We make hygiene machines and sell them through dealers to cleaning contractors. Their clients in clinics, schools and hotels want a mobile robot that drives itself through rooms and sprays disinfectant, without a worker in the mist.

1. It carries 13 L and turns 3 L an hour into a fine mist that hangs in the air. The disinfectants are oxidising.
2. It mists for 2 hours on a charge and recharges within 2.5 hours at our existing dock: two sprung contacts on the centre line, 111 and 144 mm above the floor, 10 A, with an infrared beacon at 229 mm.
3. It drives at 1.2 m/s and must stop before a stair edge, also on a wet floor.
4. It turns on the spot in a 600 mm doorway. Width is at most 480 mm, height at most 850 mm.
5. It weighs at most 30 kg empty, so that two people can lift it into a van.
6. It crosses 10 mm door sills, climbs 1:12 ramps full, and stays put there with the power off.
7. Our navigation software needs a horizontal laser scan 200 to 300 mm above the floor, free for 75 degrees either side of straight ahead and 240 degrees in all.
8. Staff fill it from a can through a 120 mm funnel. A surplus must run off outside. It empties without tilting, in under 10 minutes.
9. A stop button halts driving and misting. Staff can then wheel the robot away.
10. No child's finger may reach a blade through the housing (ISO 13857).
11. We need 1,200 a year at a works cost of 1,900 dollars or less. We are a sheet-metal and assembly works without metal welders, and tooling must pay back within two years. Dealers repair it with hand tools.

# The design

**What the numbers ask**

Full, I allow 40 kg. On a 1:12 ramp that pulls back with 40 × 9.81 × sin 4.8° = 33 N, so each of two 170 mm drive wheels needs 33 / 2 × 0.085 = 1.4 N m. At 1.2 m/s the wheels turn at 135 rpm. That is slow and weak enough for hub motors without gears: 4 N m rated, 12 peak. A geared motor would add torque that nobody asked for, and cost. A 4 N m spring brake in each hub holds the ramp when the power fails.

The mist decides the battery. Boiling 3 L an hour takes about 2.2 kW, which no pack of this size gives for two hours. A six-disc ultrasonic head does it with 150 W. With pump, fan, drive and computer I count on 230 W. Two hours of that take 19.2 Ah at 24 V, and 1 Ah stays back for releasing the brakes, so 20 Ah is just too little. I choose a 24 V, 21 Ah pack.

**A round body with the liquid on top**

A square body at the 480 mm limit measures 679 mm across its corners and jams when it turns in a 600 mm doorway. A round one does not, so the body is a 420 mm cylinder with the drive axle through its middle and one caster each at front and rear.

I would like the liquid low. But the base has 185 mm between its plates, so 13 L would need 700 cm², and the hubs leave 247 mm between them. Too little would be left for battery and casters. The tank therefore stands above the base and the 3.6 kg battery lies at floor level. The tank holds about 555 cm² × 24.8 cm, less its roundings: 13.7 L.

The laser looks out between base and tank, through a slot from 242 to 265 mm, with its beam at 255. Four posts bridge the slot. A single central column would shade a laser placed beside it and give a narrow footing. The front posts stand almost level with the laser, so the view is free to 86 degrees either side of straight ahead. Each front post hides about 25 degrees and each rear one about 8, which leaves some 290. Three posts carry cables and the fourth a drain.

**Keeping the tyres on the floor**

With rigid wheels, a 10 mm sill under the front caster lifts the axle by nearly 6 mm and the robot loses its drive. So each wheel hangs on a trailing arm, 100 mm behind its pivot, with 13 mm of travel each way. The pivot lies ahead of the wheel and above the floor, so forward thrust presses the tyre down.

The spring has a rate of 1.7 N/mm and 29 mm of preload: 49 N at 140 mm from the pivot, or 69 N at the tyre. With the wheel's own weight each tyre bears about 102 N.

Both casters stand on the centre line, so it is mainly the tyres that resist roll. The springs alone give 2 × 3.3 N/mm × 150² = 150 N m/rad, while a full robot with its weight 0.3 m up takes back about 118. That is too little. A 5 × 10 mm spring steel beam, clamped in both arms, lets them rise together and twists when the body leans. I estimate 1,600 N m/rad from it.

The price of the trailing arm is braking, which unloads the tyre. At friction 0.3 each tyre keeps 102 / (1 + 0.3 × 0.71) = 84 N, so the full robot slows at 1.26 m/s². With 0.1 s of delay it stops in 0.69 m. Two narrow-beam sensors behind the upper window see the floor about 0.9 m ahead of the front caster. Four nearer ones at the base's rim serve reversing and turning, which I limit to 0.3 m/s.

**Liquid and mist**

Apart from the mist head's ceramic discs and its lead, only PP, HDPE, silicone, FKM and 316 stainless should lie in the disinfectant's normal path. The pick-up's clamp is still 304 and must become 316, and the head's screws and the lid's gasket need a grade. A small pump lifts it into a shallow tray above the tank, where a standpipe keeps 27 mm over the head and returns the rest. Putting the discs in the tank would save the pump, but their depth would change as the tank empties.

The fan draws air through a grille in the roof, sealed to it by foam so that no fog is pulled through the housing. The slots are 3.5 mm wide. The lid has the same slots under the fan, against a hand that comes in where the outlet was. The air carries the mist up a narrowing riser to the flared outlet, which pulls out for cleaning.

The filler stands in an open niche at the rear. Its mouth is at 600 mm, 3.4 mm below the standpipe's lip, so a surplus runs over outside. A drip tray under the tank catches leaks and drains through its post to below the floor plate. For emptying, a hose behind the rear hatch hangs below the tank's sump and siphons it.

**How it is made for 1,900 dollars**

Without metal welding, the chassis is laser-cut, folded sheet with clinch nuts and screws: a 3 mm steel floor plate, 2 mm side frames, and 5 mm S355 bridges over the casters, which take the blow of a sill. Above the base the sheet is aluminium, to save mass high up. The arms are milled from 6061 bar, since they need reamed bores and a fork; at 2,400 a year a casting tool is hard to justify.

Covers are ABS, moulded in aluminium tools, which suit 1,200 a year. They need draft, so the lower shell is two halves that part at the sides. The tank is rotomoulded HDPE: one cheap tool makes a closed hollow body, and its ports are drilled afterwards. Wheels, casters, dampers, laser, cameras, computer and mist head are bought.

**Wiring, assembly and service**

The stop button has two contacts. One drops the relay that feeds the wheel driver and the mist unit; the other opens the driver's enable input. Either lets the brakes fall in. A second button frees them while it is held. Each wheel's lead leaves through its hollow shaft and runs free as far as its clip, so that it can follow the arm.

The base is built first: frames, casters, arms and wheels, then boards and driver from the rear and the battery from below. The top plate closes it. Posts, deck, drip tray, tank and housings follow upward, then the mist unit and the roof. The shells close last, and come off first for a dealer. Once its lead is unplugged and four screws are out, the battery leaves downward on its tray.

**Check against the brief**

1. Capacity met, 13.7 L. The 3 L/h is the head's rating; output at the outlet is to be tested. Discs of 1.7 MHz give droplets of about 3 µm, which hang in the air. The oxidising disinfectants must be named and the wetted materials soaked in them.
2. Running time not yet sure: I keep 1 Ah back for releasing the brakes, and 20 Ah × 24 V / 230 W = 2.09 h. A 20 Ah pack would give 1.98 h. The pack lasts 2 hours only up to a mean of 240 W, so the 230 W must still be measured. Mist unit, brakes, computer and sensors take about 200 W before driving and converter losses; above 240 W the pack must grow. Charging takes 2.1 h at 10 A, with 0.4 h for the taper: to be tested. Dock heights met.
3. Speed met, 1.2 m/s. Stopping takes 0.69 m against about 0.9 m seen, at friction 0.3; to be tested on wet floors. At 0.2 it takes 0.93 m; the sensors must then look farther ahead.
4. Met: about 422 mm over the rear switch, 760 mm high.
5. Met on paper: 25.2 kg is the rated empty mass, and my sum of the pieces runs to about 27. To be weighed.
6. Ramp met, 1.4 N m against 4 for motor and brake; facing downhill, the tyres need a friction of 16.5 / 90 = 0.18. Sills to be tested; on a slippery floor at a crawl I expect trouble, since a tyre needs a friction of 0.53 there. The drive control must therefore take sills with a run-up, at a speed to be found on wet ones; if none serves, the wheels must be larger.
7. Met: 86 degrees either side, about 290 in all.
8. Funnel room met. The overflow works on a level floor only, since a tilt of 2.7 degrees can use up the 3.4 mm. For more, the filler neck must be shorter. Emptying in about 6 minutes is an estimate to be tested. The hatch needs a key, and the siphon starts by itself only above about 1.7 L. Below that, staff must pour in water until it starts.
9. Met: the first contact cuts drive and mist, and 1 Ah frees the brakes for 1.2 hours. Once the pack's own protection has cut off, the release button is dead and the brakes stay on until charging wakes the pack. For that a 5 A hand charger must come in the box, whose two contacts are held on the charging strips; it isn't in the model yet. With the robot switched off, three minutes give 0.25 Ah, and the brakes take 0.8 A: enough to wheel it for about 18 minutes.
10. Met, 3.5 mm slots against 4, both over and under the fan. With an open lid, a small hand could reach the fan from below once the outlet is pulled out. The lid's slots leave about half of the opening free, which costs some air, so the output in point 1 is tested with them.
11. Not costed: the 1,900 dollars and the tools' payback within two years need quotes before release. Gearless hubs, screwed sheet, aluminium moulds and the rotomoulded tank serve the aim. Hand tools suffice, though bonded windows are changed with their cover.

One weakness remains from the heavily loaded tyres: the casters carry little when the tank is empty. I estimate that a level push of 13 N on the back of the top housing, 612 mm up, lifts the rear one, and the robot rocks before it settles. The stop button therefore stands on the roof, almost over the rear caster, where it is pressed downward. What push topples the empty robot has to be tested; if too little does, casters and tyres must stand wider, for which the 480 mm limit leaves 60 mm. Ballast would raise that push by only about a tenth, since the 30 kg limit leaves less than 3 kg.

**The push test comes first**

The push test holds up the robot's release, since it decides whether casters and tyres must stand wider. The model that follows doesn't have that wider stance. The other tests can follow during trials.

design.py (build123d, millimetres) builds the pieces and their assembly, and ends with product, the parts list, where each made piece names the folder of its shop programs. Its other words: bodies: what moves as one, the first standing still; joins: how the copies of a body hold; joints: a tree, each at 0 in the pose drawn; holds_by: the pair that keeps a setting, or hand, or load; stops: copies that meet at the end of a range; loops: pins that close a linkage; rolls: how it runs on the floor; springs: their two ends; cables: drawn only; order: each copy with the way it comes from, and how far; show: about six seconds of the product at work; along: threaded on before the wire is fixed; carries: the load of its use; yearly: how many are made in a year; spec: the ratings, loads, sizes and flows of such a product; drives: what moves each axis; tools: tool points with their payload. Part 1 of 4:

FILE: design.py
"""Self-driving misting disinfection robot: 420 across, 760 high, 13 L. The front faces -y, the drive axle lies along x."""

import functools
import math
from typing import NamedTuple

from build123d import *


# ---------------------------------------------------------------- Skin
BODY_R, SHELL_TAPER, SHELL_WALL, SEAM = 210, 1, 3.5, 0.4
SHELL_Z, CREASE_Z, BASE_TOP = 42, 221, 242
TOP_PLATE_R, TOP_PLATE_T = 190.5, 4
SHELL_LINE = [(BODY_R, SHELL_Z), (BODY_R - SHELL_TAPER, CREASE_Z, 8), (202, BASE_TOP - 1, 6), (TOP_PLATE_R, BASE_TOP)]
BAND_DEPTH, BAND_ANGLE, BAND_BLEND = 1.4, 76, 25  # recessed styling band
BAND_LOWER, BAND_UPPER = [(82, 100), (112, 91)], [(86, 155), (115, 165)]  # where its edges step, as (x, z)
PATCH_X, PATCH_END, PATCH_DEPTH, PATCH_ROWS = 170, 74, 1, [(100, 112), (116, 141), (145, 158)]  # ribbed corner patches
PANE_T, REBATE, LEDGE, PANE_GAP, BOND, BEVEL = 1.8, 2, 4, 0.3, 0.12, 1
PANE_BACK = REBATE - BOND
LOWER_WINDOW_W, LOWER_WINDOW_H, LOWER_WINDOW_Z, LOWER_WINDOW_TAPER = 142, 50, 187, (16, 5)
SMALL_WINDOW_W, SMALL_WINDOW_H, SMALL_WINDOW_Z = 23, 13, 229
UPPER_WINDOW_W, UPPER_WINDOW_H, UPPER_WINDOW_Z, UPPER_WINDOW_R = 146, 75, 368, 7
LIGHT_Z, LIGHT_H, LIGHT_ANGLE, LIGHT_SPAN = 203, 12, 49.5, 53
CONTACT_L, CONTACT_H, CONTACT_T, CONTACT_ZS, CONTACT_SCREW_ANGLE = 66, 6, 1.5, (111, 144), 8
CONTACT_R = 207.5
SPACER_D, SPACER_L, SPACER_FLANGE_D, SPACER_FLANGE_T, TERMINAL_T, WASHER_T = 5, 1.7, 8, 1.2, 0.8, 0.5
LUG_T, LUG_W, LUG_SPOTS = 3, 22, [(90, 168), (150, 118)]
RIB_X, RIB_ZS = 104, (62, 186)
TAB_X, TAB_W, TAB_SCREW_Y, TAB_SCREW_Z = 204.7, 36, 9, 204
VENT_XS, VENT_ZS, VENT_L, VENT_W = (-44, 44), (112, 120, 128, 136, 144), 64, 3.5
SWITCH_Z, SWITCH_D = 190, 19

WALL, DRAFT = 3, 0.6
SLOPE = math.tan(math.radians(DRAFT))
SKIRT_R, SKIRT_Z, SKIRT_CREASE, SKIRT_LOW, SKIRT_TOP, SKIRT_TOP_R = 202, 265, 294, 301, 316, 188
SKIRT_BORE, NOTCH_HALF, NOTCH_RUN = 175, 118, 12
CORD_D, CORD_GAP, CORD_Z = 5, 3.5, SKIRT_LOW - 5.5  # a sponge cord on a step in the bore turns spills out over the skirt
WEEPS, WEEP_W, WEEP_H = 4, 12, 3  # what gets past it leaves the deck outward, by notches in the bore's foot
SKIRT_LUG_R, SKIRT_LUG_W, SKIRT_LUG_ANGLES = 163, 36, (25, 155, 205, 335)
DECK_Z, DECK_T, DECK_R = 270, 4, 196
DECK_TOP = DECK_Z + DECK_T
MIDDLE_Z, MIDDLE_TOP, MIDDLE_R, MIDDLE_MOUTH = DECK_TOP + WALL, 454, 173.8, 151.5
MIDDLE_LINE = [(MIDDLE_R, MIDDLE_Z), (MIDDLE_R - SLOPE * (MIDDLE_TOP - MIDDLE_Z), MIDDLE_TOP, 4), (MIDDLE_MOUTH, MIDDLE_TOP)]
HATCH_W, HATCH_H, HATCH_Z, HATCH_SCREW_X = 124, 110, 359, 43
HEAD_FOOT, HEAD_TOP, HEAD_R, COLLAR_R, COLLAR_TOP, SPIGOT_R = MIDDLE_TOP + 0.8, 666, 158, 57, 675, 33
HEAD_LINE = [(HEAD_R, MIDDLE_TOP), (HEAD_R - SLOPE * (HEAD_TOP - MIDDLE_TOP), HEAD_TOP, 5), (COLLAR_R + 1, HEAD_TOP, 2), (COLLAR_R - 3, COLLAR_TOP, 5), (SPIGOT_R + 0.4, COLLAR_TOP)]
INLET_R, INLET_W, INLET_BAR, INLET_SLOTS, INLET_RIB_Y = 28, 3.5, 2, 9, 9  # grilles in the roof and the mist lid, over and under the fan: slots under the 4 mm of ISO 13857 for children, and two cross ribs
STOP_Y, STOP_D, RELEASE_Z = 122, 22, 566  # stop button on the roof, almost over the rear caster, and at the rear the button that frees the brakes while it is held
OUTLET_WALL, SPIGOT_Z, NECK_R, RIM_R, RIM_Z, CAP_R, HEIGHT = 2.5, 653, 41, 84, 730, 86.5, 760
HORN_LINE = [(SPIGOT_R - 0.25, SPIGOT_Z), (SPIGOT_R, COLLAR_TOP, 0.4), (NECK_R - 1, COLLAR_TOP, 3), (NECK_R + 12, 710, 60), (RIM_R, RIM_Z - 2)]
CAP_LINE = [(CAP_R, RIM_Z), (CAP_R - 0.5, 743, 14), (66, HEIGHT, 28), (0, HEIGHT)]
NOZZLES, NOZZLE_W, NOZZLE_H = 20, 7, 6
JETS, JET_L, JET_W, JET_R = 16, 30, 9, 40  # slots in the top of the cap

POST_W, POST_L, POST_BOLT, POST_DUCT = 27, 44, 16, 17
POST_SPOTS = [(111, -111), (-111, -111), (85, 129), (-85, 129)]
LIDAR_Y, LIDAR_D, LIDAR_FOOT_D, LIDAR_Z, LIDAR_TOP = -127, 32, 36, 249, 261
CABLE_POSTS, DRAIN_POST = [POST_SPOTS[0], *POST_SPOTS[2:]], POST_SPOTS[1]
TRACK, WHEEL_R, TYRE_W, WHEEL_RIM_R = 300, 85, 45, 64
CASTER_Y, CASTER_R, CASTER_TRAIL, CASTER_TOP, CASTER_HOLES, CASTER_PLATE = 136, 45, 18, 112, 20, 52
TREAD_W, TREAD_X = 15, 20
STRAP_W, STRAP_T, STRAP_X, STRAP_LEAN, STRAP_TAIL = 7, 2, 67, 3, 25  # it hangs behind the axle

# ---------------------------------------------------------------- Chassis
SHEET = 2
FLOOR_Z, FLOOR_T, FLOOR_R = 50, 3, 199
FLOOR_TOP, TOP_PLATE_Z = FLOOR_Z + FLOOR_T, BASE_TOP - TOP_PLATE_T
WHEEL_BAY_X, WHEEL_BAY_Y, CASTER_BAY_R = 121, 89, 70
FRAME_X, FRAME_FLANGE, FRAME_SCREW_X, FRAME_SCREW_Y = 84, 17, 74, 90
CROSS_HALF = FRAME_X - 0.3  # what slides in between the side frames
BRIDGE_T, BRIDGE_W, BRIDGE_H, BRIDGE_EAR, BRIDGE_SCREW_Y, BRIDGE_SCREW_Z = 5, 56, 36, 72, 28, 27
BULKHEAD_Y, BULKHEAD_Z, BULKHEAD_H, BULKHEAD_FLANGE, BULKHEAD_STEP = 105, 172, 96, 24, 20
CASE_HOLES = (56, 38)
BATTERY, BATTERY_PLAY, BATTERY_WALL_H, BATTERY_SCREW_Y = (126, 104, 106), 0.5, 42, 38
PAD, PAD_R, PAD_GAP, ROOF_PAD_T, ROOF_GAP = (70, 50, 8), 5, 6, 10, 8
BATTERY_Z = FLOOR_Z
BOARD_SHELF_Z, BOARD_SHELF_W = BATTERY_Z + BATTERY[2] + PAD_GAP, 132
MOTOR_LEAD_X, MOTOR_LEAD_D, RISER_XS, RISER_CLIP_Z = 74, 6.2, (-29, -46), 522
MOTOR_WINDOW_SILL = 12  # over the side frame's foot: the wheel's lead clears it at full droop
# The shells' leads end in plugs away from the tyres, and a clip on the front shell keeps that shell's slack loop off the left one
FRONT_PLUG_SPOT, REAR_PLUG_SPOT, SHELL_CLIP_ANGLE, SHELL_CLIP_Z, SLACK_LOOP_Z, LIGHT_LEAD_ANGLE = (140, -90), (0, 168), 36, 188, 146, 28
# Near drop sensors: each 25 degree beam passes inside the shell's rim, and meets the floor in a tyre's track 70 beyond the leading caster: enough at 0.3 m/s
DROP_R, DROP_ANGLES, DROP_TILT, DROP_SCREW_X = 180, (36, -36, 144, -144), 45, 12
SPEAKER_R, SPEAKER_ANGLE, SPEAKER_SCREW_X, SPEAKER_L, SPEAKER_W = 161, -143.5, 24, 40, 20
CONVERTER, CONVERTER_SPOT, CONVERTER_SCREW_X = (74, 54, 32), (-135, -53), 28
LEAD_PLUG, ANTENNA_SPOT, DRAIN_SPOT = (16, 34, 16), (128, 125), (-93, -135)
CAMERA_TILT, CAMERA_HOLES, CAMERA_LEG = 15, 45, 42
# Far drop sensors: they see the floor 920 ahead of the caster, one outside each tyre's track; full, on a wet floor and with 0.1 s of delay, a stop from 1.2 m/s takes 700
FAR_DROP_TILT, FAR_DROP_REACH, FAR_DROP_X, FAR_DROP_SPLAY = 22, 15, 19, 17

# Suspension: trailing arms, so that thrust presses the tyres down; 13 mm of travel each way
ARM_X, ARM_W, ARM_BOSS_R, PIVOT_Y, PIN_D, BUSH_D = 106, 20, 12, -100, 8, 10
CLEVIS_T, CLEVIS_GAP, CLEVIS_L, CLEVIS_EYE, CLEVIS_SCREW = 3, 23, 56, 18, 20
STOP_T, STOP_W, STOP_BEHIND = 4, 30, 17
PIVOT_Z, DAMPER_TOP = FLOOR_TOP + CLEVIS_EYE, TOP_PLATE_Z - CLEVIS_EYE
SHAFT_D, SHAFT_FLATS, CLAMP_GAP, CLAMP_T, CLAMP_SCREW_Y = 15, 12, 0.5, 8, 15
ARM_TOP, SHAFT_SEAT = WHEEL_R + SHAFT_FLATS / 2 - CLAMP_GAP, SHAFT_D + 0.1
DAMPER_Y, DAMPER_FOOT, FORK_W, FORK_L, FORK_R = 40, 82, 10.4, 26, 4.5
NOSE_Y, NOSE_R, BUFFER_H, SWING = 64, 5.5, 5, 7.5
NOSE_Z = ARM_TOP - NOSE_R
STOP_UNDER = round(PIVOT_Z + (NOSE_Z - PIVOT_Z) * math.cos(math.radians(SWING)) + (NOSE_Y - PIVOT_Y) * math.sin(math.radians(SWING)) + NOSE_R + BUFFER_H, 1)
SPRING_Z, SPRING_L, SPRING_FREE, SPRING_D, SPRING_WIRE, SPRING_COILS = 103, 60, 89, 22, 2, 12  # 69 N and 3.3 N/mm at the tyre, which bears 102 N with the wheel's weight
STROKE = 22  # of the damper, each way: 3.6 are left when the arm meets a buffer
BEAM_Y, BEAM_W, BEAM_T = -68, 10, 5  # the twist beam between the arms gives 1600 N m/rad against roll
BEAM_TOP, BEAM_SEAT = PIVOT_Z + ARM_BOSS_R + CLAMP_GAP, BEAM_W + 0.2
CLAMP_SPOTS = [(0, ARM_TOP + CLAMP_GAP), (BEAM_Y, BEAM_TOP)]  # (y, z) on the wheel's shaft and on the beam

# ---------------------------------------------------------------- Tank and mist unit
TANK_Z, TANK_H, TANK_R, TANK_FLAT, TANK_WALL, TANK_ROUND = DECK_TOP + 7, 255, 146, 118, 3.5, 8
TANK_TOP, BAFFLE_X, BAFFLE_R = TANK_Z + TANK_H, 130, 14
FILLER, FILLER_D, FILLER_TOP = (77, 93), 38, 600  # the mouth lies lower than the standpipe's top, so a surplus runs over outside
FILLER_PITCH, FILLER_THREAD, CAP_BAR = 4.23, 6.5, (40, 8, 18)
NICHE_CORNER, NICHE_R, NICHE_Z, FUNNEL_R, FUNNEL_Z = (33, 68), 20, 578, 24, 640
TAP_X, TAP_Z, TAP_BOSS_D, TAP_THREAD_D = -16, TANK_Z + 26, 22, 16.7  # R 3/8
SUMP, SUMP_R, SUMP_DEPTH = (TAP_X, 70), 18, 4
DRIP_R, DRIP_WALL, DRIP_H, TONGUE_W, TONGUE_Y = 154, 2, 18, 62, 163
PEG_X, PEG_D = 80, 12
UPRIGHT_Y, UPRIGHT_W, UPRIGHT_FOOT = TANK_FLAT + PAD_GAP, 110, 24
SHELF_Z, SHELF_T, SHELF_R = TANK_TOP + ROOF_GAP, 3, 149
SHELF_TOP = SHELF_Z + SHELF_T
PILLAR_SPOTS, PILLAR_D, PILLAR_TOP = [(x, y) for x in (132, -132) for y in (-50, 50)], 10, HEAD_TOP - 7
TRAY_Z, TRAY_H, TRAY_L, TRAY_W, TRAY_R, TRAY_WALL, TRAY_FLANGE = SHELF_TOP + 7, 75, 242, 102, 25, 2.4, 12
TRAY_FEET = [(x, y) for x in (50, -50) for y in (-34, 34)]
LID_SPOTS = [(x, y) for x in (-90, -30, 30, 90) for y in (-58, 58)] + [(-128, 0), (128, 0)]
GASKET_T, GASKET_GAP, GASKET_W, LID_RIB_T, LID_RIB_H = 4, 2.6, 5, 1.8, 8
LID_Z = TRAY_Z + TRAY_H + GASKET_GAP
LID_TOP, SEAL_Z = LID_Z + TRAY_WALL, 658.5
MISTER, MISTER_EAR_X, MISTER_BOSS_H, LIQUID_OVER = (140, 76, 20), 78, 10, 27
INSERT_D, INSERT_L = 4, 6
OVERFLOW, OVERFLOW_D = (96, 24), 16
PORT_Z, BARB_D, HOSE_D, TAP_BARB_D, TAP_HOSE_D = TRAY_Z + 9, 7, 10, 9, 12
PUMP_X, VALVE_X, PLUMBING_Y, BARB_X, FOOT_SCREW = -10, 66, -104, 8, (21, 4)
FLOAT, TUBE_SPOTS = (-75, -88), [(x - BARB_X, -66) for x in (PUMP_X, VALVE_X)]
FAN_X, FAN_SIZE, FAN_H, FAN_HOLES = -88, 60, 25, 25  # 60 mm fan frame, holes 50 apart
FAN_GASKET, FAN_GASKET_R, FAN_GASKET_T, FAN_BORE, FAN_HEAD_ROOM = 76, 8, 6, FAN_SIZE - 3, 7
LEAD_SPOT, LEAD_D, LEAD_HOLE = (62, -24), 5, 14  # the hole passes an XT30 plug
GROMMET_WALL, LIP_WALL, TUBE_D = 2, 3.5, BARB_D

# ---------------------------------------------------------------- Boards
BOARD_T, STANDOFF_H, BOARD_EDGE = 1.6, 8, 4.5
POWER_BOARD, CONTROL_BOARD, MIST_BOARD = (146, 76), (120, 44), (112, 46)
POWER_SEAT = Pos(0, 26, BOARD_SHELF_Z + STANDOFF_H)
CONTROL_SEAT = Pos(0, -42, BOARD_SHELF_Z + STANDOFF_H)
MIST_SEAT = Pos(-36, 86.5, SHELF_Z + STANDOFF_H)
POWER_PLUGS = {"battery": (52, 21), "driver": (-30, 27), "mist": (-46, 12), "charge": (-62, -22), "stop": (61, 6), "enable": (62, -2), "switch": (44, 2), "computer": (32, -30), "link": (1, -30)}
CONTROL_PLUGS = {"link": (1, 16), "can": (20, 16), "mist": (-50, -2), "computer": (8, -16), "dock": (-24, -16), "left light": (44, 16), "right light": (-44, 16),
                 "left drop": (44, -16), "right drop": (-44, -16), "left rear drop": (28, -16), "right rear drop": (-8, -16), "left far drop": (52, 0), "right far drop": (40, -6)}
MIST_PLUGS = {"supply": (4, 16), "head": (36, 16), "signal": (-48, 2), "pump": (-30, -17), "float": (-16, -17), "valve": (-2, -17), "fan": (12, -17)}
XT60_PITCH, XT30_PITCH, MAIN_FUSE = 7.2, 5, (29, 27)
BATTERY_LEAD = (POWER_PLUGS["battery"][0], BATTERY[1] / 2 + 6, BATTERY_Z + 26)
BATTERY_LEAD_D, BATTERY_RISER_Y = 4, BOARD_SHELF_W / 2 + 7

UP, DOWN, FRONT, REAR, LEFT, RIGHT = (0, 0, 1), (0, 0, -1), (0, -1, 0), (0, 1, 0), (1, 0, 0), (-1, 0, 0)
SIDES, HALF_TURN = (1, -1), Rot(0, 0, 180)
ON_BASE, UNDER = (Align.CENTER, Align.CENTER, Align.MIN), (Align.CENTER, Align.CENTER, Align.MAX)


def facing(point, way):
    """A place at point whose z axis looks along way."""
    return Location(Plane(origin=point, z_dir=way))


def corner_holes(size):
    return [(sx * (size[0] / 2 - BOARD_EDGE), sy * (size[1] / 2 - BOARD_EDGE)) for sx in SIDES for sy in SIDES]


def shell_radius(z):
    return BODY_R - SHELL_TAPER * (z - SHELL_Z) / (CREASE_Z - SHELL_Z)


def middle_radius(z):
    return MIDDLE_R - SLOPE * (z - MIDDLE_Z)


def head_radius(z):
    return HEAD_R - SLOPE * (z - MIDDLE_TOP)


# ---------------------------------------------------------------- Where the pieces sit
FLOOR_SEAT, TOP_PLATE_SEAT, DECK_SEAT, SHELF_SEAT = (Pos(0, 0, z) for z in (FLOOR_Z, TOP_PLATE_Z, DECK_Z, SHELF_Z))
FRAME_SEAT = Pos(FRAME_X, 0, FLOOR_TOP)
STRAP_SEAT = Pos(FRAME_SCREW_X, FRAME_SCREW_Y, FLOOR_Z)
BRIDGE_SEAT = Pos(0, -CASTER_Y, CASTER_TOP)
BULKHEAD_SEAT = Pos(0, -BULKHEAD_Y, BULKHEAD_Z)
BATTERY_TRAY_SEAT, BOARD_SHELF_SEAT = Pos(0, 0, FLOOR_Z - SHEET), Pos(0, 0, BOARD_SHELF_Z)
TAB_SEAT = Pos(TAB_X, 0, TOP_PLATE_Z)
PIVOT_SEATS = [Pos(s * ARM_X, PIVOT_Y, PIVOT_Z) for s in SIDES]
CLEVIS_SEATS = [Pos(s * ARM_X, PIVOT_Y, FLOOR_TOP) for s in SIDES] + [Pos(s * ARM_X, DAMPER_Y, TOP_PLATE_Z) * Rot(180, 0, 0) for s in SIDES]
STOP_SEATS = [Pos(s * ARM_X, NOSE_Y + STOP_BEHIND, FLOOR_TOP) * HALF_TURN for s in SIDES]
CLAMP_SEATS = [Pos(s * ARM_X, y, z) for y, z in CLAMP_SPOTS for s in SIDES]
DAMPER_SEATS = [Pos(s * ARM_X, DAMPER_Y, 0) for s in SIDES]
WHEEL_SEATS = [turn * Pos(TRACK / 2, 0, WHEEL_R) for turn in (Location(), HALF_TURN)]
CASTER_SEATS = [Pos(0, y, 0) for y in (-CASTER_Y, CASTER_Y)]
SENSOR_BRACKET_SEAT, SENSOR_BEND = Pos(0, -158, TOP_PLATE_Z), 31
LOWER_CAMERA_SEAT = SENSOR_BRACKET_SEAT * Pos(0, 0, -SENSOR_BEND) * Rot(-CAMERA_TILT, 0, 0) * Pos(0, 0, -24)
DOCK_SENSOR_SEAT = SENSOR_BRACKET_SEAT * Pos(0, 0, -12)
CAMERA_BRACKET_SEAT = Pos(0, -UPRIGHT_Y - 2 * SHEET, 352)
UPPER_CAMERA_SEAT = CAMERA_BRACKET_SEAT * Rot(CAMERA_TILT, 0, 0) * Pos(0, 0, 22)
FAR_DROP_LEDGE = CAMERA_BRACKET_SEAT * Rot(CAMERA_TILT, 0, 0) * Pos(0, 0, CAMERA_LEG) * Rot(-CAMERA_TILT - FAR_DROP_TILT, 0, 0)
FAR_DROP_SEATS = [FAR_DROP_LEDGE * Pos(s * FAR_DROP_X, -FAR_DROP_REACH, SHEET) * Rot(0, 0, s * FAR_DROP_SPLAY) for s in SIDES]
DROP_SEATS = [Rot(0, 0, a) * Pos(0, -DROP_R, FLOOR_TOP) for a in DROP_ANGLES]
SPEAKER_SEAT, CONVERTER_SEAT = Rot(0, 0, SPEAKER_ANGLE) * Pos(0, -SPEAKER_R, FLOOR_TOP), Pos(*CONVERTER_SPOT, TOP_PLATE_Z)
UPRIGHT_SEAT = Pos(0, -UPRIGHT_Y, DECK_TOP)
HOUSING_BRACKET_SEAT = Pos(0, -UPRIGHT_Y - SHEET, MIDDLE_TOP - WALL)
TANK_SEAT, TRAY_SEAT, LID_SEAT = Pos(0, 0, TANK_Z), Pos(0, 0, TRAY_Z), Pos(0, 0, LID_Z)
CONTACT_SPOTS = [Rot(0, 0, s * CONTACT_SCREW_ANGLE) * facing((0, -CONTACT_R, z), FRONT) for z in CONTACT_ZS for s in SIDES]
STOP_BUTTON_SEAT = Pos(0, STOP_Y, HEAD_TOP)
RELEASE_SEAT = Pos(0, head_radius(RELEASE_Z), RELEASE_Z) * Rot(DRAFT - 90, 0, 0)
SWITCH_SEAT = facing((0, shell_radius(SWITCH_Z - 10), SWITCH_Z), REAR)
SIDE_SCREW_X = round(shell_radius(TAB_SCREW_Z) - 0.5, 1)
TAP_SEAT = Pos(TAP_X, TANK_FLAT, TAP_Z)
PLUMBING = [Pos(x, PLUMBING_Y, SHELF_TOP) for x in (PUMP_X, VALVE_X)]


class Fixing(NamedTuple):
    """Screws of one kind. Each place lies under a head. With grip, a clinch nut sits that far below it in one of hosts."""
    screw: str
    places: list
    grip: float = 0
    hosts: tuple = ()

    @property
    def size(self):
        return tuple(float(v) for v in self.screw.split()[-1].lstrip("M").split("x"))


def spots(way, points):
    return [facing(p, way) for p in points]


def both_ends(places):
    """The places, and the same half a turn round the robot."""
    return places + [HALF_TURN * p for p in places]


def pair(name):
    return f"{name}-1", f"{name}-2"


M3_SHORT, M3, M4_SHORT, M4, M4_SUNK, M3_SUNK = "Button screw M3x6", "Button screw M3x10", "Button screw M4x8", "Button screw M4x10", "Countersunk screw M4x10", "Countersunk screw M3x10"
M3_MID, M4_FLUSH = "Button screw M3x8", "Button screw M4x6"  # the M4 ends flush in its nut, clear of the tank
WEB_X, UPRIGHT_FACE = FRAME_X + SHEET, UPRIGHT_Y + SHEET
CROSS_GRIP = WEB_X - CROSS_HALF + SHEET
FIXINGS = {
    "frame to floor": Fixing(M4_SHORT, spots(DOWN, [(s * FRAME_SCREW_X, t * FRAME_SCREW_Y, FLOOR_Z) for s, t in ((1, -1), (-1, 1), (-1, -1))]), FLOOR_T + SHEET, (*pair("Side frame"), "Side frame-2")),
    "strap": Fixing(M4, [STRAP_SEAT * facing((0, 0, -STRAP_T), DOWN)], STRAP_T + FLOOR_T + SHEET, ("Side frame-1",)),
    "battery tray": Fixing(M4, spots(DOWN, [(s * FRAME_SCREW_X, t * BATTERY_SCREW_Y, FLOOR_Z - SHEET) for s in SIDES for t in SIDES]), FLOOR_T + 2 * SHEET, pair("Side frame")),
    "pivot clevis": Fixing(M4, spots(DOWN, [(s * ARM_X, PIVOT_Y + t * CLEVIS_SCREW, FLOOR_Z) for s in SIDES for t in SIDES]), FLOOR_T + CLEVIS_T, pair("Clevis")),
    "stop bracket": Fixing(M4, spots(UP, [(s * ARM_X + t * 7, NOSE_Y + STOP_BEHIND + 19, FLOOR_TOP + STOP_T) for s in SIDES for t in SIDES]), FLOOR_T + STOP_T, ("Floor plate-1",)),
    "caster": Fixing(M4, both_ends(spots(UP, [(sx * CASTER_HOLES, -CASTER_Y + sy * CASTER_HOLES, CASTER_TOP + BRIDGE_T) for sx in SIDES for sy in SIDES]))),
    "bridge": Fixing("Cap screw M6x8", both_ends([facing((s * WEB_X, -CASTER_Y + t * BRIDGE_SCREW_Y, CASTER_TOP + BRIDGE_SCREW_Z), (s, 0, 0)) for s in SIDES for t in SIDES])),
    "bulkhead": Fixing(M4_SHORT, both_ends([facing((s * WEB_X, -BULKHEAD_Y + 14, BULKHEAD_Z + z), (s, 0, 0)) for s in SIDES for z in (36, -8)]), CROSS_GRIP, pair("Bulkhead")),
    "case": Fixing(M4_SHORT, both_ends(spots(FRONT, [(sx * CASE_HOLES[0], -BULKHEAD_Y, BULKHEAD_Z + sz * CASE_HOLES[1]) for sx in SIDES for sz in SIDES]))),
    "board shelf": Fixing(M4_SHORT, [facing((s * WEB_X, t * 22, BOARD_SHELF_Z + 16), (s, 0, 0)) for s in SIDES for t in SIDES], CROSS_GRIP, ("Board shelf-1",)),
    "base boards": Fixing(M3_SHORT, [seat * Pos(x, y, BOARD_T) for seat, size in ((POWER_SEAT, POWER_BOARD), (CONTROL_SEAT, CONTROL_BOARD)) for x, y in corner_holes(size)]),
    "floor sensors": Fixing(M3, [seat * facing((t * x, 0, -FLOOR_T), DOWN) for seats, x in ((DROP_SEATS, DROP_SCREW_X), ([SPEAKER_SEAT], SPEAKER_SCREW_X)) for seat in seats for t in SIDES]),
    "shaft clamp": Fixing("Cap screw M6x20", [seat * Pos(0, t * CLAMP_SCREW_Y, CLAMP_T) for seat in CLAMP_SEATS for t in SIDES]),
    "frame to top": Fixing(M4_SUNK, both_ends(spots(UP, [(FRAME_SCREW_X, y, BASE_TOP) for y in (-88, 0, 88)])), TOP_PLATE_T + SHEET, pair("Side frame")),
    "damper clevis": Fixing(M4_SUNK, spots(UP, [(s * ARM_X, DAMPER_Y + t * CLEVIS_SCREW, BASE_TOP) for s in SIDES for t in SIDES]), TOP_PLATE_T + CLEVIS_T, ("Clevis-3", "Clevis-4")),
    "tab to top": Fixing(M4_SUNK, both_ends(spots(UP, [(172, t * TAB_SCREW_Y, BASE_TOP) for t in SIDES])), TOP_PLATE_T + SHEET, pair("Shell tab")),
    "sensor bracket": Fixing(M4_SUNK, spots(UP, [(t * 30, -172, BASE_TOP) for t in SIDES]), TOP_PLATE_T + SHEET, ("Sensor bracket-1",)),
    "lidar": Fixing(M3_SUNK, spots(UP, [(t * 26, LIDAR_Y, BASE_TOP) for t in SIDES])),
    "converter": Fixing(M4_SUNK, [CONVERTER_SEAT * Pos(t * CONVERTER_SCREW_X, 0, TOP_PLATE_T) for t in SIDES]),
    "lower camera": Fixing(M3_SHORT, [LOWER_CAMERA_SEAT * facing((t * CAMERA_HOLES / 2, SHEET, 0), REAR) for t in SIDES]),
    "dock sensor": Fixing(M3_MID, [DOCK_SENSOR_SEAT * facing((t * 9, SHEET, -2), REAR) for t in SIDES]),
    "post": Fixing("Button screw M5x40", spots(UP, [(x, y + t * POST_BOLT, DECK_TOP) for x, y in POST_SPOTS for t in SIDES]), DECK_TOP - TOP_PLATE_Z, ("Top plate-1",)),
    "skirt": Fixing(M4, [Rot(0, 0, a) * Pos(SKIRT_LUG_R, 0, MIDDLE_Z) for a in SKIRT_LUG_ANGLES], WALL + DECK_T, ("Deck plate-1",)),
    "upright": Fixing(M4, both_ends(spots(UP, [(t * 44, -UPRIGHT_Y - 15, DECK_TOP + SHEET) for t in SIDES])), SHEET + DECK_T, ("Deck plate-1",)),
    "upper camera": Fixing(M3_SHORT, [UPPER_CAMERA_SEAT * facing((t * CAMERA_HOLES / 2, SHEET, 0), REAR) for t in SIDES]),
    "far drop sensor": Fixing(M3, [seat * facing((t * DROP_SCREW_X, 0, -SHEET), DOWN) for seat in FAR_DROP_SEATS for t in SIDES]),
    "camera bracket": Fixing(M4_FLUSH, [CAMERA_BRACKET_SEAT * facing((t * 20, 0, -16), FRONT) for t in SIDES], 2 * SHEET, ("Front upright-1",)),
    "housing bracket": Fixing(M4_FLUSH, both_ends([HOUSING_BRACKET_SEAT * facing((t * 11, -SHEET, -17), FRONT) for t in SIDES]), 2 * SHEET, ("Front upright-1", "Rear upright-1")),
    "middle housing": Fixing(M4, both_ends([HOUSING_BRACKET_SEAT * Pos(t * 11, -14, WALL) for t in SIDES]), WALL + SHEET, pair("Housing bracket")),
    "hatch": Fixing(M4_FLUSH, spots(REAR, [(t * HATCH_SCREW_X, UPRIGHT_FACE + 2, HATCH_Z) for t in SIDES]), 2 + SHEET, ("Rear upright-1",)),
    "shelf": Fixing(M4_SHORT, both_ends(spots(UP, [(t * 42, -UPRIGHT_Y + 10, SHELF_TOP) for t in SIDES])), SHELF_T + SHEET, ("Front upright-1", "Rear upright-1")),
    "pillar foot": Fixing(M4, spots(DOWN, [(x, y, SHELF_Z) for x, y in PILLAR_SPOTS])),
    "pump and valve": Fixing(M3_MID, [seat * Pos(t * FOOT_SCREW[0], FOOT_SCREW[1], 3) for seat in PLUMBING for t in SIDES], 3 + SHELF_T, ("Mist shelf-1",)),
    "mist board": Fixing(M3_SHORT, [MIST_SEAT * Pos(x, y, BOARD_T) for x, y in corner_holes(MIST_BOARD)]),
    "mist tray": Fixing("Tapping screw 3.5x9.5", spots(DOWN, [(x, y, SHELF_Z) for x, y in TRAY_FEET])),
    "mist head": Fixing(M3_MID, spots(UP, [(t * MISTER_EAR_X, 0, TRAY_Z + TRAY_WALL + MISTER_BOSS_H + 2) for t in SIDES])),
    "mist lid": Fixing(M3, spots(UP, [(x, y, LID_TOP) for x, y in LID_SPOTS])),
    "fan": Fixing("Tapping screw 3.5x32", spots(UP, [(FAN_X + sx * FAN_HOLES, sy * FAN_HOLES, LID_TOP + FAN_H) for sx in SIDES for sy in SIDES])),
    "roof": Fixing(M4, spots(UP, [(x, y, PILLAR_TOP + WALL) for x, y in PILLAR_SPOTS])),
    "shell lugs": Fixing(M4, both_ends(spots(DOWN, [(s * x, -y, FLOOR_Z - LUG_T) for x, y in LUG_SPOTS for s in SIDES])), LUG_T + FLOOR_T, ("Floor plate-1",)),
    "shell sides": Fixing(M3_SUNK, both_ends(spots(LEFT, [(SIDE_SCREW_X, t * TAB_SCREW_Y, TAB_SCREW_Z) for t in SIDES])), SIDE_SCREW_X - TAB_X + SHEET, pair("Shell tab")),
    "charging strip": Fixing("Button screw M2.5x10", [p * Pos(0, 0, CONTACT_T) for p in CONTACT_SPOTS]),
}
CLEARANCE = {2.5: 2.9, 3: 3.4, 3.5: 4, 4: 4.5, 5: 5.5, 6: 6.6}
CLINCH = {3: (4.2, 6.3, 1.5), 4: (5.4, 7.9, 2), 5: (6.4, 8.7, 2)}  # shank, body, height
SUNK_HEAD = {3: 6.72, 4: 8.96}
PILOT_D, SPACER_HOLE = 2.7, SPACER_D + 0.2


# ---------------------------------------------------------------- Sketch and feature helpers
def outline(*corners):
    """A flat face through corners (u, v), rounded where a third number gives a radius."""
    area = sum(a[0] * b[1] - b[0] * a[1] for a, b in zip(corners, corners[1:] + corners[:1]))
    with BuildSketch() as sketch:
        Polygon(*[c[:2] for c in (corners if area > 0 else corners[::-1])], align=None)
        for u, v, *radius in corners:
            if radius:
                fillet(sketch.vertices().sort_by_distance((u, v, 0))[0], radius[0])
    return sketch.sketch


def mirrored(*half):
    """The face whose right half runs through these corners."""
    return outline(*half, *[(-u, *rest) for u, *rest in half[::-1]])


def plate(width, height, radius, at=(0, 0)):
    with BuildSketch() as sketch:
        with Locations(at):
            RectangleRounded(width, height, radius)
    return sketch.sketch


def beside(line, gap):
    """The line of corners, moved to its left by gap."""
    ways = [(Vector(*b[:2]) - Vector(*a[:2])).normalized() for a, b in zip(line, line[1:])]
    moved = []
    for k, (u, v, *radius) in enumerate(line):
        a, b = ways[max(k - 1, 0)], ways[min(k, len(ways) - 1)]
        shift = Vector(-a.Y - b.Y, a.X + b.X) * (gap / (1 + a.dot(b)))
        moved.append((u + shift.X, v + shift.Y, *[max(r - math.copysign(1, a.cross(b).Z) * gap, 0.3) for r in radius]))
    return moved


def strip(line, near, far):
    """The section of a wall that lies between near and far to the left of line."""
    return outline(*beside(line, near), *beside(line, far)[::-1])


def folded(line, t, bend=1.0):
    """The section of a sheet to the left of line, bent to an inside radius of so many thicknesses."""
    turns = [(b[0] - a[0]) * (c[1] - b[1]) - (b[1] - a[1]) * (c[0] - b[0]) for a, b, c in zip(line, line[1:], line[2:])]
    return strip([line[0], *[(*p, (bend + (turn > 0)) * t) for p, turn in zip(line[1:-1], turns)], line[-1]], 0, t)


def spun(section, arc=360):
    """The section (r, z) turned about z, over an arc that is centred on the front."""
    return Rot(0, 0, -90 - arc / 2) * Solid.revolve((Plane.XZ * section).face(), arc, Axis.Z)


def forward(face, start=100, taper=0.0):
    """The face (x, z) drawn out toward the front from y = -start, widening by taper."""
    with BuildPart() as prism:
        extrude(Plane.XZ.offset(start) * face, 300 - start, taper=-taper)
    return prism.part


def bores(seat, names, diameter):
    for name in names:
        d, length = FIXINGS[name].size
        with Locations(*[seat.inverse() * p * Pos(0, 0, 1) for p in FIXINGS[name].places]):
            Cylinder(diameter(d) / 2, length + 1, align=UNDER, mode=Mode.SUBTRACT)


def screw_holes(seat, *names):
    """Clearance holes for these fixings in the piece that sits at seat."""
    bores(seat, names, CLEARANCE.get)


def nut_holes(seat, *names):
    """Holes for the shanks of these fixings' clinch nuts."""
    bores(seat, names, lambda d: CLINCH[d][0])


def countersinks(seat, *names):
    screw_holes(seat, *names)
    for name in names:
        head = SUNK_HEAD[FIXINGS[name].size[0]] / 2
        with Locations(*[seat.inverse() * p * Pos(0, 0, 1) for p in FIXINGS[name].places]):
            Cone(1, head + 1, head, align=UNDER, mode=Mode.SUBTRACT)


def through(d, *points):
    """Holes along z, right through."""
    with Locations(*points):
        Hole(d / 2)


def tapped(d, depth, places):
    """Blind threads in a bought unit, each from its place inward."""
    with Locations(*places):
        Cylinder(d / 2, depth, align=UNDER, mode=Mode.SUBTRACT)


def boss(d, height, places, hole=0.0, depth=0.0):
    """Drafted bosses that rise from their places, each with a blind pilot hole."""
    with Locations(*places):
        Cone(d / 2 + height * SLOPE * 2, d / 2, height, align=ON_BASE)
    if hole:
        with Locations(*[p * Pos(0, 0, height) for p in places]):
            Cone(hole / 2 - depth * SLOPE, hole / 2, depth, align=UNDER, mode=Mode.SUBTRACT)


# ---------------------------------------------------------------- Lower shells and what is set into them
@functools.cache
def shell_layer(near, far):
    return spun(strip(SHELL_LINE, near, far), 178)


def shell_core(depth):
    """All that lies deeper than depth under the lower shell's face."""
    line = beside(SHELL_LINE, depth)
    return spun(outline((0, SHELL_Z), *line, (0, line[-1][1])), 200)


def groove(z0, z1, depth, lean=1.0, under=0.0):
    """The section of a groove round the shell, z0 to z1 wide at a face that lies under the shell's by so much."""
    corners = ((2, z0 - 2 * lean), (-depth, z0 + depth * lean), (-depth, z1 - depth * lean), (2, z1 + 2 * lean))
    return outline(*[(shell_radius(z) - under + out, z) for out, z in corners])


def lower_window_face(inset=0.0):
    w, h, (run, rise), z = LOWER_WINDOW_W / 2 - inset, LOWER_WINDOW_H / 2 - inset, LOWER_WINDOW_TAPER, LOWER_WINDOW_Z
    return mirrored((w - run, z - h, 12), (w, z - h + rise, 2), (w, z + h - rise, 2), (w - run, z + h, 12))


def small_window_face(inset=0.0):
    return plate(SMALL_WINDOW_W - 2 * inset, SMALL_WINDOW_H - 2 * inset, 4 - inset, (0, SMALL_WINDOW_Z))


def light_room(height, depth, inset=0.0, lean=0.1):
    """A light strip's room in the shell, centred on the front; its ends lean so that the mould draws."""
    with BuildPart() as room:
        add(spun(groove(LIGHT_Z - height / 2, LIGHT_Z + height / 2, depth, lean), 90))
        half, slant, radius = math.radians(LIGHT_SPAN / 2), math.radians(LIGHT_ANGLE + 3), shell_radius(LIGHT_Z)
        x, y = radius * math.sin(half) - inset, -radius * math.cos(half)
        ends = mirrored((x - 30 * math.sin(slant), y + 30 * math.cos(slant)), (x + 9 * math.sin(slant), y - 9 * math.cos(slant)), (x, -BODY_R - 9))
        extrude(ends, BASE_TOP, mode=Mode.INTERSECT)
    return room.part


@functools.cache
def styling_band():
    """The recess round each shell: wide at the sides, narrow in the middle, with slanted edges."""
    with BuildPart() as band:
        add(spun(groove(BAND_LOWER[1][1], BAND_UPPER[1][1], BAND_DEPTH), 2 * BAND_ANGLE))
        for step, way in ((BAND_LOWER, -1), (BAND_UPPER, 1)):
            z = step[0][1]
            r = shell_radius(z)
            with BuildPart(mode=Mode.SUBTRACT):
                add(spun(outline((r + 4, z + 4 * way), (r - 4, z - 4 * way), (r - 4, z + 30 * way), (r + 4, z + 30 * way)), 76))
                for s in SIDES:
                    a, b = (Vector(s * x, -math.sqrt(r**2 - x**2), h) for x, h in step)
                    normal = (b - a).cross(Vector(-a.X, -a.Y, -way * r))
                    split(bisect_by=Plane(origin=a, z_dir=normal * math.copysign(1, normal.Z * way)))
        corners = [Vector(s * x, -math.sqrt(shell_radius(z) ** 2 - x**2), z) for x, z in BAND_LOWER + BAND_UPPER for s in SIDES]
        fillet([band.edges().sort_by(lambda edge: (edge.center() - corner).length)[0] for corner in corners], BAND_BLEND)
    return band.part


@functools.cache
def half_shell():
    """What the front and the rear shell share: wall, band, ribs, lugs and the seats for the side screws."""
    with BuildPart() as shell:
        add(spun(strip(SHELL_LINE, 0, SHELL_WALL), 200))
        add(spun(outline((0, CREASE_Z), (TOP_PLATE_R + 0.5, CREASE_Z), (TOP_PLATE_R + 0.5, BASE_TOP + 1), (0, BASE_TOP + 1)), 210), mode=Mode.SUBTRACT)
        add(styling_band(), mode=Mode.SUBTRACT)
        with BuildPart():
            for s in SIDES:
                for x, y in LUG_SPOTS:  # lugs under the floor plate
                    add(forward(plate(LUG_W, LUG_T - 0.28, 0.5, (s * x, FLOOR_Z - LUG_T / 2 - 0.06)), y - 8, DRAFT))
                add(forward(plate(1.6, RIB_ZS[1] - RIB_ZS[0], 0.6, (s * RIB_X, sum(RIB_ZS) / 2)), 170, DRAFT))
                add(forward(plate(6, 16, 0.5, (s * (TAB_X + 3.16), TAB_SCREW_Z)), 0, DRAFT))
            add(shell_core(SHELL_WALL - 0.5), mode=Mode.INTERSECT)
        split(bisect_by=Plane.XZ.offset(SEAM / 2))
    return shell.part


def shell_screw_holes():
    screw_holes(Location(), "shell lugs")
    countersinks(Location(), "shell sides")


def mouth(wall, face, radius):
    """The edges where a window's opening meets the outside of a wall, whose radius depends on the height."""
    rim = face().face().outer_wire()
    return wall.edges().filter_by(lambda edge: all(p.Y < 0 and abs(math.hypot(p.X, p.Y) - radius(p.Z)) < 0.01 and rim.distance_to((p.X, p.Z, 0)) < 0.01 for p in edge.positions([0, 0.5, 1])))


def make_front_shell(drilled=True):
    with BuildPart() as shell:
        add(half_shell())
        for face, ledge in ((lower_window_face, LEDGE), (small_window_face, 2)):
            add(forward(face()) & shell_layer(-1, REBATE), mode=Mode.SUBTRACT)
            add(forward(face(ledge), 190), mode=Mode.SUBTRACT)
        chamfer(mouth(shell, lower_window_face, shell_radius), BEVEL)
        for s in SIDES:
            add(Rot(0, 0, s * LIGHT_ANGLE) * light_room(LIGHT_H, REBATE), mode=Mode.SUBTRACT)
            add(Rot(0, 0, s * LIGHT_ANGLE) * light_room(LIGHT_H + 2 * BEVEL, 1.2 * BEVEL, -BEVEL, 1), mode=Mode.SUBTRACT)  # bevel round the strip
            add(Rot(0, 0, s * LIGHT_ANGLE) * light_room(LIGHT_H - 4, SHELL_WALL + 1, 8), mode=Mode.SUBTRACT)
        for z0, z1 in PATCH_ROWS:
            with BuildPart(mode=Mode.SUBTRACT):
                add(spun(groove(z0, z1, PATCH_DEPTH, 0.5, BAND_DEPTH), 2 * PATCH_END))
                extrude(mirrored((PATCH_X + 6, 0), (PATCH_X - 4, -BODY_R - 9)), BASE_TOP, mode=Mode.SUBTRACT)
        for z in CONTACT_ZS:
            add(forward(plate(CONTACT_L + 1.5, CONTACT_H + 1.2, 0.6, (0, z))) & spun(plate(6, 20, 1, (CONTACT_R + 3, z)), 40), mode=Mode.SUBTRACT)
        if drilled:
            shell_screw_holes()
            bores(Location(), ["charging strip"], lambda d: SPACER_HOLE)
    return shell.part


def make_rear_shell(drilled=True):
    """Built facing the front, like its mate."""
    with BuildPart() as shell:
        add(half_shell())
        for x in VENT_XS:
            for z in VENT_ZS:
                add(forward(plate(VENT_L, VENT_W, 1.5, (x, z)), 180), mode=Mode.SUBTRACT)
        with Locations(facing((0, 10 - BODY_R, SWITCH_Z), FRONT)):
            Cone(SWITCH_D / 2 + 0.1, SWITCH_D / 2 + 0.4, 20, align=ON_BASE, mode=Mode.SUBTRACT)
        if drilled:
            shell_screw_holes()
    return shell.part


def shell_pane(face):
    with BuildPart() as pane:
        add(shell_layer(PANE_BACK - PANE_T, PANE_BACK))
        add(forward(face(PANE_GAP)), mode=Mode.INTERSECT)
    return pane.part


def make_lower_window():
    return shell_pane(lower_window_face)


def make_small_window():
    return shell_pane(small_window_face)


def make_light_strip():
    with BuildPart() as lens:
        add(shell_layer(0, PANE_BACK))
        add(light_room(LIGHT_H - 0.7, REBATE + 1, 0.5, 0), mode=Mode.INTERSECT)
    return lens.part

def make_charging_strip():
    with BuildPart() as contact:
        add(spun(outline((CONTACT_R, -CONTACT_H / 2), (CONTACT_R + CONTACT_T, -CONTACT_H / 2), (CONTACT_R + CONTACT_T, CONTACT_H / 2), (CONTACT_R, CONTACT_H / 2)), math.degrees(CONTACT_L / (CONTACT_R + CONTACT_T / 2))))
        screw_holes(Pos(0, 0, CONTACT_ZS[0]), "charging strip")
    return contact.part


# ---------------------------------------------------------------- Deck skirt and housings
CORD_SEAT_R, MIDDLE_LEAD_IN = round(middle_radius(CORD_Z) + CORD_GAP, 1), 1.5
SKIRT_LINE = [(SKIRT_R, SKIRT_Z), (SKIRT_R - 0.5, SKIRT_CREASE, 6), (SKIRT_TOP_R, SKIRT_TOP, 6), (CORD_SEAT_R + 0.25, SKIRT_TOP), (CORD_SEAT_R, CORD_Z), (SKIRT_BORE + 0.25, CORD_Z), (SKIRT_BORE, DECK_TOP)]
NOTCH_LINE = [(NOTCH_HALF + 2 * NOTCH_RUN, 2 * SKIRT_TOP - SKIRT_LOW), (NOTCH_HALF, SKIRT_LOW, 4), (-NOTCH_HALF, SKIRT_LOW, 4), (-NOTCH_HALF - 2 * NOTCH_RUN, 2 * SKIRT_TOP - SKIRT_LOW)]


def skirt_body(depth):
    """The skirt's ring, depth under its face: shoulders at the sides, lowered at the front and the rear."""
    with BuildPart() as body:
        line = beside(SKIRT_LINE, depth)
        drop = 2 if depth else 0
        add(spun(outline((line[0][0] + drop * SLOPE, SKIRT_Z - drop), *line[1:-1], (line[-1][0], DECK_TOP), (line[-1][0], SKIRT_Z - drop))))
        extrude(Plane.XZ * outline(*beside(NOTCH_LINE, depth)), SKIRT_R + 1, both=True, mode=Mode.SUBTRACT)
    return body.part


def weep_notches():
    section = Plane.XZ.offset(SKIRT_BORE - 0.5) * mirrored((WEEP_W / 2 + 0.4, DECK_TOP - 1), (WEEP_W / 2, DECK_TOP + WEEP_H, 1))
    notch = Solid.extrude(section.face(), (0, -2 * WALL, 0))
    return [Rot(0, 0, k * 360 / WEEPS) * notch for k in range(WEEPS)]


def make_deck_skirt():
    with BuildPart() as skirt:
        add(skirt_body(0))
        add(skirt_body(WALL), mode=Mode.SUBTRACT)
        with Locations((0, 0, DECK_TOP)):
            Cylinder(SKIRT_BORE + 10, 20, align=UNDER, mode=Mode.SUBTRACT)
        add(weep_notches(), mode=Mode.SUBTRACT)
        with BuildSketch(Plane.XY.offset(DECK_TOP)):  # lugs on the deck plate
            with Locations(*[Rot(0, 0, a) * Pos(SKIRT_LUG_R - 8, 0) for a in SKIRT_LUG_ANGLES]):
                RectangleRounded(SKIRT_BORE - SKIRT_LUG_R + 10, SKIRT_LUG_W, 2, align=(Align.MIN, Align.CENTER))
        extrude(amount=WALL)
        screw_holes(Location(), "skirt")
    return skirt.part


def upper_window_face(inset=0.0):
    return plate(UPPER_WINDOW_W - 2 * inset, UPPER_WINDOW_H - 2 * inset, UPPER_WINDOW_R - inset, (0, UPPER_WINDOW_Z))


def hatch_face(inset=0.0):
    return plate(HATCH_W - 2 * inset, HATCH_H - 2 * inset, 8 - inset, (0, HATCH_Z))


@functools.cache
def middle_layer(near, far):
    return spun(strip(MIDDLE_LINE, near, far), 170)


def make_middle_housing():
    with BuildPart() as housing:
        add(Rot(0, 0, 90) * spun(strip(MIDDLE_LINE, 0, WALL)))
        split(bisect_by=Plane.XY.offset(MIDDLE_Z + 0.04))
        chamfer(housing.faces().sort_by(Axis.Z)[0].outer_wire().edges(), MIDDLE_LEAD_IN)  # for the sponge cord
        lip = outline((MIDDLE_MOUTH, MIDDLE_TOP), (HEAD_R - WALL - 0.4, MIDDLE_TOP), (HEAD_R - WALL - 1, MIDDLE_TOP + 3), (MIDDLE_MOUTH + 0.3, MIDDLE_TOP + 3))  # locates the top housing
        revolve(Plane.XZ * lip, Axis.Z)
        with BuildSketch(Plane.XY.offset(MIDDLE_TOP)):  # tabs on the housing brackets
            with Locations(*[(0, s * (UPRIGHT_FACE + 19)) for s in SIDES]):
                RectangleRounded(40, 26, 4)
        extrude(amount=-WALL)
        screw_holes(Location(), "middle housing")
        for turn, face in ((Location(), upper_window_face), (HALF_TURN, hatch_face)):
            add(turn * (forward(face()) & middle_layer(-1, REBATE)), mode=Mode.SUBTRACT)
            add(turn * forward(face(LEDGE)), mode=Mode.SUBTRACT)
        chamfer(mouth(housing, upper_window_face, middle_radius), BEVEL)
    return housing.part


def make_upper_window():
    with BuildPart() as pane:
        add(middle_layer(PANE_BACK - PANE_T, PANE_BACK))
        add(forward(upper_window_face(PANE_GAP)), mode=Mode.INTERSECT)
    return pane.part


def hatch_wells(grow):
    """The two screw wells of the hatch: their room, or with grow their wall."""
    with BuildPart() as wells:
        with Locations(*[facing((t * HATCH_SCREW_X, grow - UPRIGHT_FACE - 2, HATCH_Z), FRONT) for t in SIDES]):
            Cone(4.6 + grow, 5.6 + grow, 50, align=ON_BASE)
    return wells.part


def make_hatch():
    """Covers the tap and its hose; built facing the front."""
    with BuildPart() as hatch:
        add(hatch_wells(2))
        add(spun(outline((0, MIDDLE_Z), *beside(MIDDLE_LINE, 1), (0, MIDDLE_TOP - 1)), 170), mode=Mode.INTERSECT)
        add(forward(hatch_face(PANE_GAP)) & middle_layer(0, PANE_BACK))
        add(hatch_wells(0), mode=Mode.SUBTRACT)
        screw_holes(HALF_TURN, "hatch")
    return hatch.part


def roof_wells(grow):
    """The filler's niche and the four screw wells in the roof: their room, or with grow their wall."""
    top = HEAD_TOP + (-1 if grow else 1)
    with BuildPart() as wells:
        with BuildSketch(Plane.XY.offset(NICHE_Z - grow)):  # open to the rear and the side, so that a spill runs off outside
            with Locations(tuple(v - grow for v in NICHE_CORNER)):
                RectangleRounded(HEAD_R, HEAD_R, NICHE_R + grow, align=Align.MIN)
        extrude(amount=top - NICHE_Z + grow, taper=-DRAFT)
        with Locations((*FILLER, FUNNEL_Z - 1.6 * grow)):  # room for an upright 120 mm funnel
            Cone(FUNNEL_R, FUNNEL_R + 0.75 * (top - FUNNEL_Z + 1.6 * grow), top - FUNNEL_Z + 1.6 * grow, align=ON_BASE)
        with Locations(*[(x, y, PILLAR_TOP + WALL - grow) for x, y in PILLAR_SPOTS]):
            height = top - PILLAR_TOP - WALL + grow
            Cone(5 + grow * 0.8, 5 + grow * 0.8 + height * 0.03, height, align=ON_BASE)
    return wells.part


def inlet_slots():
    """The slots of the fan's two grilles, seen from above."""
    with BuildSketch() as slots:
        for k in range(INLET_SLOTS):
            x = (k - INLET_SLOTS // 2) * (INLET_W + INLET_BAR)
            near, far = INLET_RIB_Y + INLET_BAR / 2, math.floor(math.sqrt(INLET_R**2 - x**2) - 0.3)
            with Locations((FAN_X + x, 0)):
                SlotOverall(2 * INLET_RIB_Y - INLET_BAR, INLET_W, rotation=90)
            with Locations(*[(FAN_X + x, s * (near + far) / 2) for s in SIDES]):
                SlotOverall(far - near, INLET_W, rotation=90)
    return slots.sketch


def make_top_housing():
    with BuildPart() as housing:
        add(Rot(0, 0, 90) * spun(strip(HEAD_LINE, 0, WALL)))
        split(bisect_by=Plane.XY.offset(HEAD_FOOT))
        keeper = outline((SPIGOT_R + 0.4, COLLAR_TOP - WALL), (SPIGOT_R + 0.6, SEAL_Z + 4.2), (SPIGOT_R + 2.6, SEAL_Z + 4.2), (SPIGOT_R + 2.8, COLLAR_TOP - WALL))  # keeps the O-ring in
        revolve(Plane.XZ * keeper, Axis.Z)
        add(roof_wells(WALL) & spun(outline((0, MIDDLE_TOP), (HEAD_R - 1.5, MIDDLE_TOP), (head_radius(HEAD_TOP) - 1.5, HEAD_TOP - 1, 4), (0, HEAD_TOP - 1))))
        add(roof_wells(0), mode=Mode.SUBTRACT)
        with Locations((*FILLER, NICHE_Z)):
            Cylinder(FILLER_D / 2 + LIP_WALL, 10, mode=Mode.SUBTRACT)
        screw_holes(Location(), "roof")
        with BuildSketch(Plane.XY.offset(HEAD_TOP)):  # the only air inlet, sealed to the fan
            add(inlet_slots())
        extrude(amount=-WALL, mode=Mode.SUBTRACT)
        for place, d in ((Pos(0, STOP_Y, HEAD_TOP - 10), STOP_D), (facing((0, HEAD_R - 10, RELEASE_Z), REAR), SWITCH_D)):  # 22 and 19 mm panel holes for the buttons
            with Locations(place):
                Cone(d / 2 + 0.1, d / 2 + 0.4, 20, align=ON_BASE, mode=Mode.SUBTRACT)
    return housing.part


def make_outlet_horn():
    with BuildPart() as horn:
        revolve(Plane.XZ * strip(HORN_LINE, 0, OUTLET_WALL), Axis.Z)
        lead_in = outline((SPIGOT_R - 1.5, SPIGOT_Z - 0.1), (SPIGOT_R + 0.3, SPIGOT_Z - 0.1), (SPIGOT_R + 0.3, SPIGOT_Z + 4.9))  # 20 degrees, for the O-ring
        revolve(Plane.XZ * lead_in, Axis.Z, mode=Mode.SUBTRACT)
        rim = outline((RIM_R - 3, RIM_Z - 2), (RIM_R, RIM_Z - 2), (CAP_R - 0.5, RIM_Z), (CAP_R - OUTLET_WALL - 0.1, RIM_Z), (CAP_R - OUTLET_WALL - 0.3, RIM_Z + 1.2), (RIM_R - 1.6, RIM_Z + 1.2))  # the step locates the cap
        revolve(Plane.XZ * rim, Axis.Z)
    return horn.part


def nozzle_notches():
    notch = forward(mirrored((NOZZLE_W / 2 + 0.4, RIM_Z - 1), (NOZZLE_W / 2 - 0.2, RIM_Z + NOZZLE_H, 2.5)), 75)
    return [Rot(0, 0, (k + 0.5) * 360 / NOZZLES) * notch for k in range(NOZZLES)]


def make_outlet_cap():
    with BuildPart() as cap:
        revolve(Plane.XZ * strip([(CAP_R + 0.04, RIM_Z - 1), *CAP_LINE[1:]], 0, OUTLET_WALL), Axis.Z)
        split(bisect_by=Plane.XY.offset(RIM_Z))
        add(nozzle_notches(), mode=Mode.SUBTRACT)
        with BuildSketch(Plane.XY.offset(HEIGHT)):
            with PolarLocations(JET_R, JETS):
                SlotOverall(JET_L, JET_W)
        extrude(amount=-OUTLET_WALL, mode=Mode.SUBTRACT)
    return cap.part


# ---------------------------------------------------------------- Chassis
def break_corners(part, t, radius=3):
    """Rounds the corners of a sheet's outline."""
    fillet(part.edges().filter_by(GeomType.LINE).filter_by(lambda edge: abs(edge.length - t) < 1e-6), radius)


def channel(half, height, t, bend=1.0):
    """The section of a U that is 2 x half wide outside."""
    return folded([(-half, height), (-half, 0), (half, 0), (half, height)], t, bend)


def drop_notch():
    """Room for a drop sensor's barrel in the sheet that it stands on."""
    return plate(12, 30, 3, (0, -10))


def make_floor_plate():
    with BuildPart() as floor:
        with BuildSketch():
            Circle(FLOOR_R)
            with Locations(*[(s * (WHEEL_BAY_X + 60), 0) for s in SIDES]):
                RectangleRounded(120, 2 * WHEEL_BAY_Y, 8, mode=Mode.SUBTRACT)
            with Locations(*[(0, s * (CASTER_Y + 50)) for s in SIDES]):
                SlotCenterToCenter(100, 2 * CASTER_BAY_R, rotation=90, mode=Mode.SUBTRACT)
            RectangleRounded(*[size + 2 * (BATTERY_PLAY + SHEET + 1) for size in BATTERY[:2]], 2, mode=Mode.SUBTRACT)  # the battery goes in from below
            with Locations(BATTERY_LEAD[:2]):
                RectangleRounded(21, 14, 3, mode=Mode.SUBTRACT)
            for angle in DROP_ANGLES:
                add(Rot(0, 0, angle) * Pos(0, -DROP_R) * drop_notch(), mode=Mode.SUBTRACT)
        extrude(amount=FLOOR_T)
        fillet(floor.edges().filter_by(Axis.Z).filter_by(lambda edge: math.hypot(edge.center().X, edge.center().Y) > FLOOR_R - 0.1), 4)
        screw_holes(FLOOR_SEAT, "frame to floor", "strap", "battery tray", "pivot clevis", "floor sensors")
        nut_holes(FLOOR_SEAT, "stop bracket", "shell lugs")
        through(HOSE_D + 2, DRAIN_SPOT)
        with Locations(FLOOR_SEAT.inverse() * SPEAKER_SEAT):
            with GridLocations(8, 8, 4, 2):
                Hole(2.25)
    return floor.part


def make_side_frame():
    height, half = TOP_PLATE_Z - FLOOR_TOP, BULKHEAD_Y
    with BuildPart() as frame:
        nose, bridge = CASTER_Y + BRIDGE_EAR / 2 + 1, CASTER_TOP - FLOOR_TOP
        extrude(Plane.XZ * folded([(-FRAME_FLANGE, 0), (SHEET, 0), (SHEET, height), (-FRAME_FLANGE, height)], SHEET), nose + 1, both=True)
        side = mirrored((half, 0), (half, 14, 6), (nose, bridge + 14, 6), (nose, bridge + BRIDGE_H + 2, 6), (half, height - 20, 10), (half, height))
        extrude(Plane.YZ * side, 30, both=True, mode=Mode.INTERSECT)
        break_corners(frame, SHEET)
        with BuildSketch(Plane.YZ):
            add(mirrored((36, MOTOR_WINDOW_SILL, 10), (36, 54, 8), (74, 54, 10), (74, 108, 10)))  # way for the wheel's lead
            add(plate(144, 40, 10, (0, height - 28)))  # reach to the boards' plugs
            for s in SIDES:
                add(plate(BEAM_W + 10, 22, 4, (s * BEAM_Y, BEAM_TOP - BEAM_T / 2 - FLOOR_TOP)))
        extrude(amount=4, both=True, mode=Mode.SUBTRACT)
        nut_holes(FRAME_SEAT, "frame to floor", "strap", "battery tray", "frame to top")
        screw_holes(FRAME_SEAT, "bridge", "bulkhead", "board shelf")
    return frame.part


def make_caster_bridge():
    """Its ears spread the screws, against the blow of a sill."""
    with BuildPart() as bridge:
        extrude(Plane.XZ * channel(CROSS_HALF, BRIDGE_H, BRIDGE_T, 1.5), BRIDGE_EAR / 2, both=True)
        side = mirrored((BRIDGE_W / 2, 0), (BRIDGE_W / 2, 14, 3), (BRIDGE_EAR / 2, 22, 5), (BRIDGE_EAR / 2, BRIDGE_H, 5))
        extrude(Plane.YZ * side, FRAME_X, both=True, mode=Mode.INTERSECT)
        screw_holes(BRIDGE_SEAT, "caster")
        bores(BRIDGE_SEAT, ["bridge"], lambda d: d)
    return bridge.part
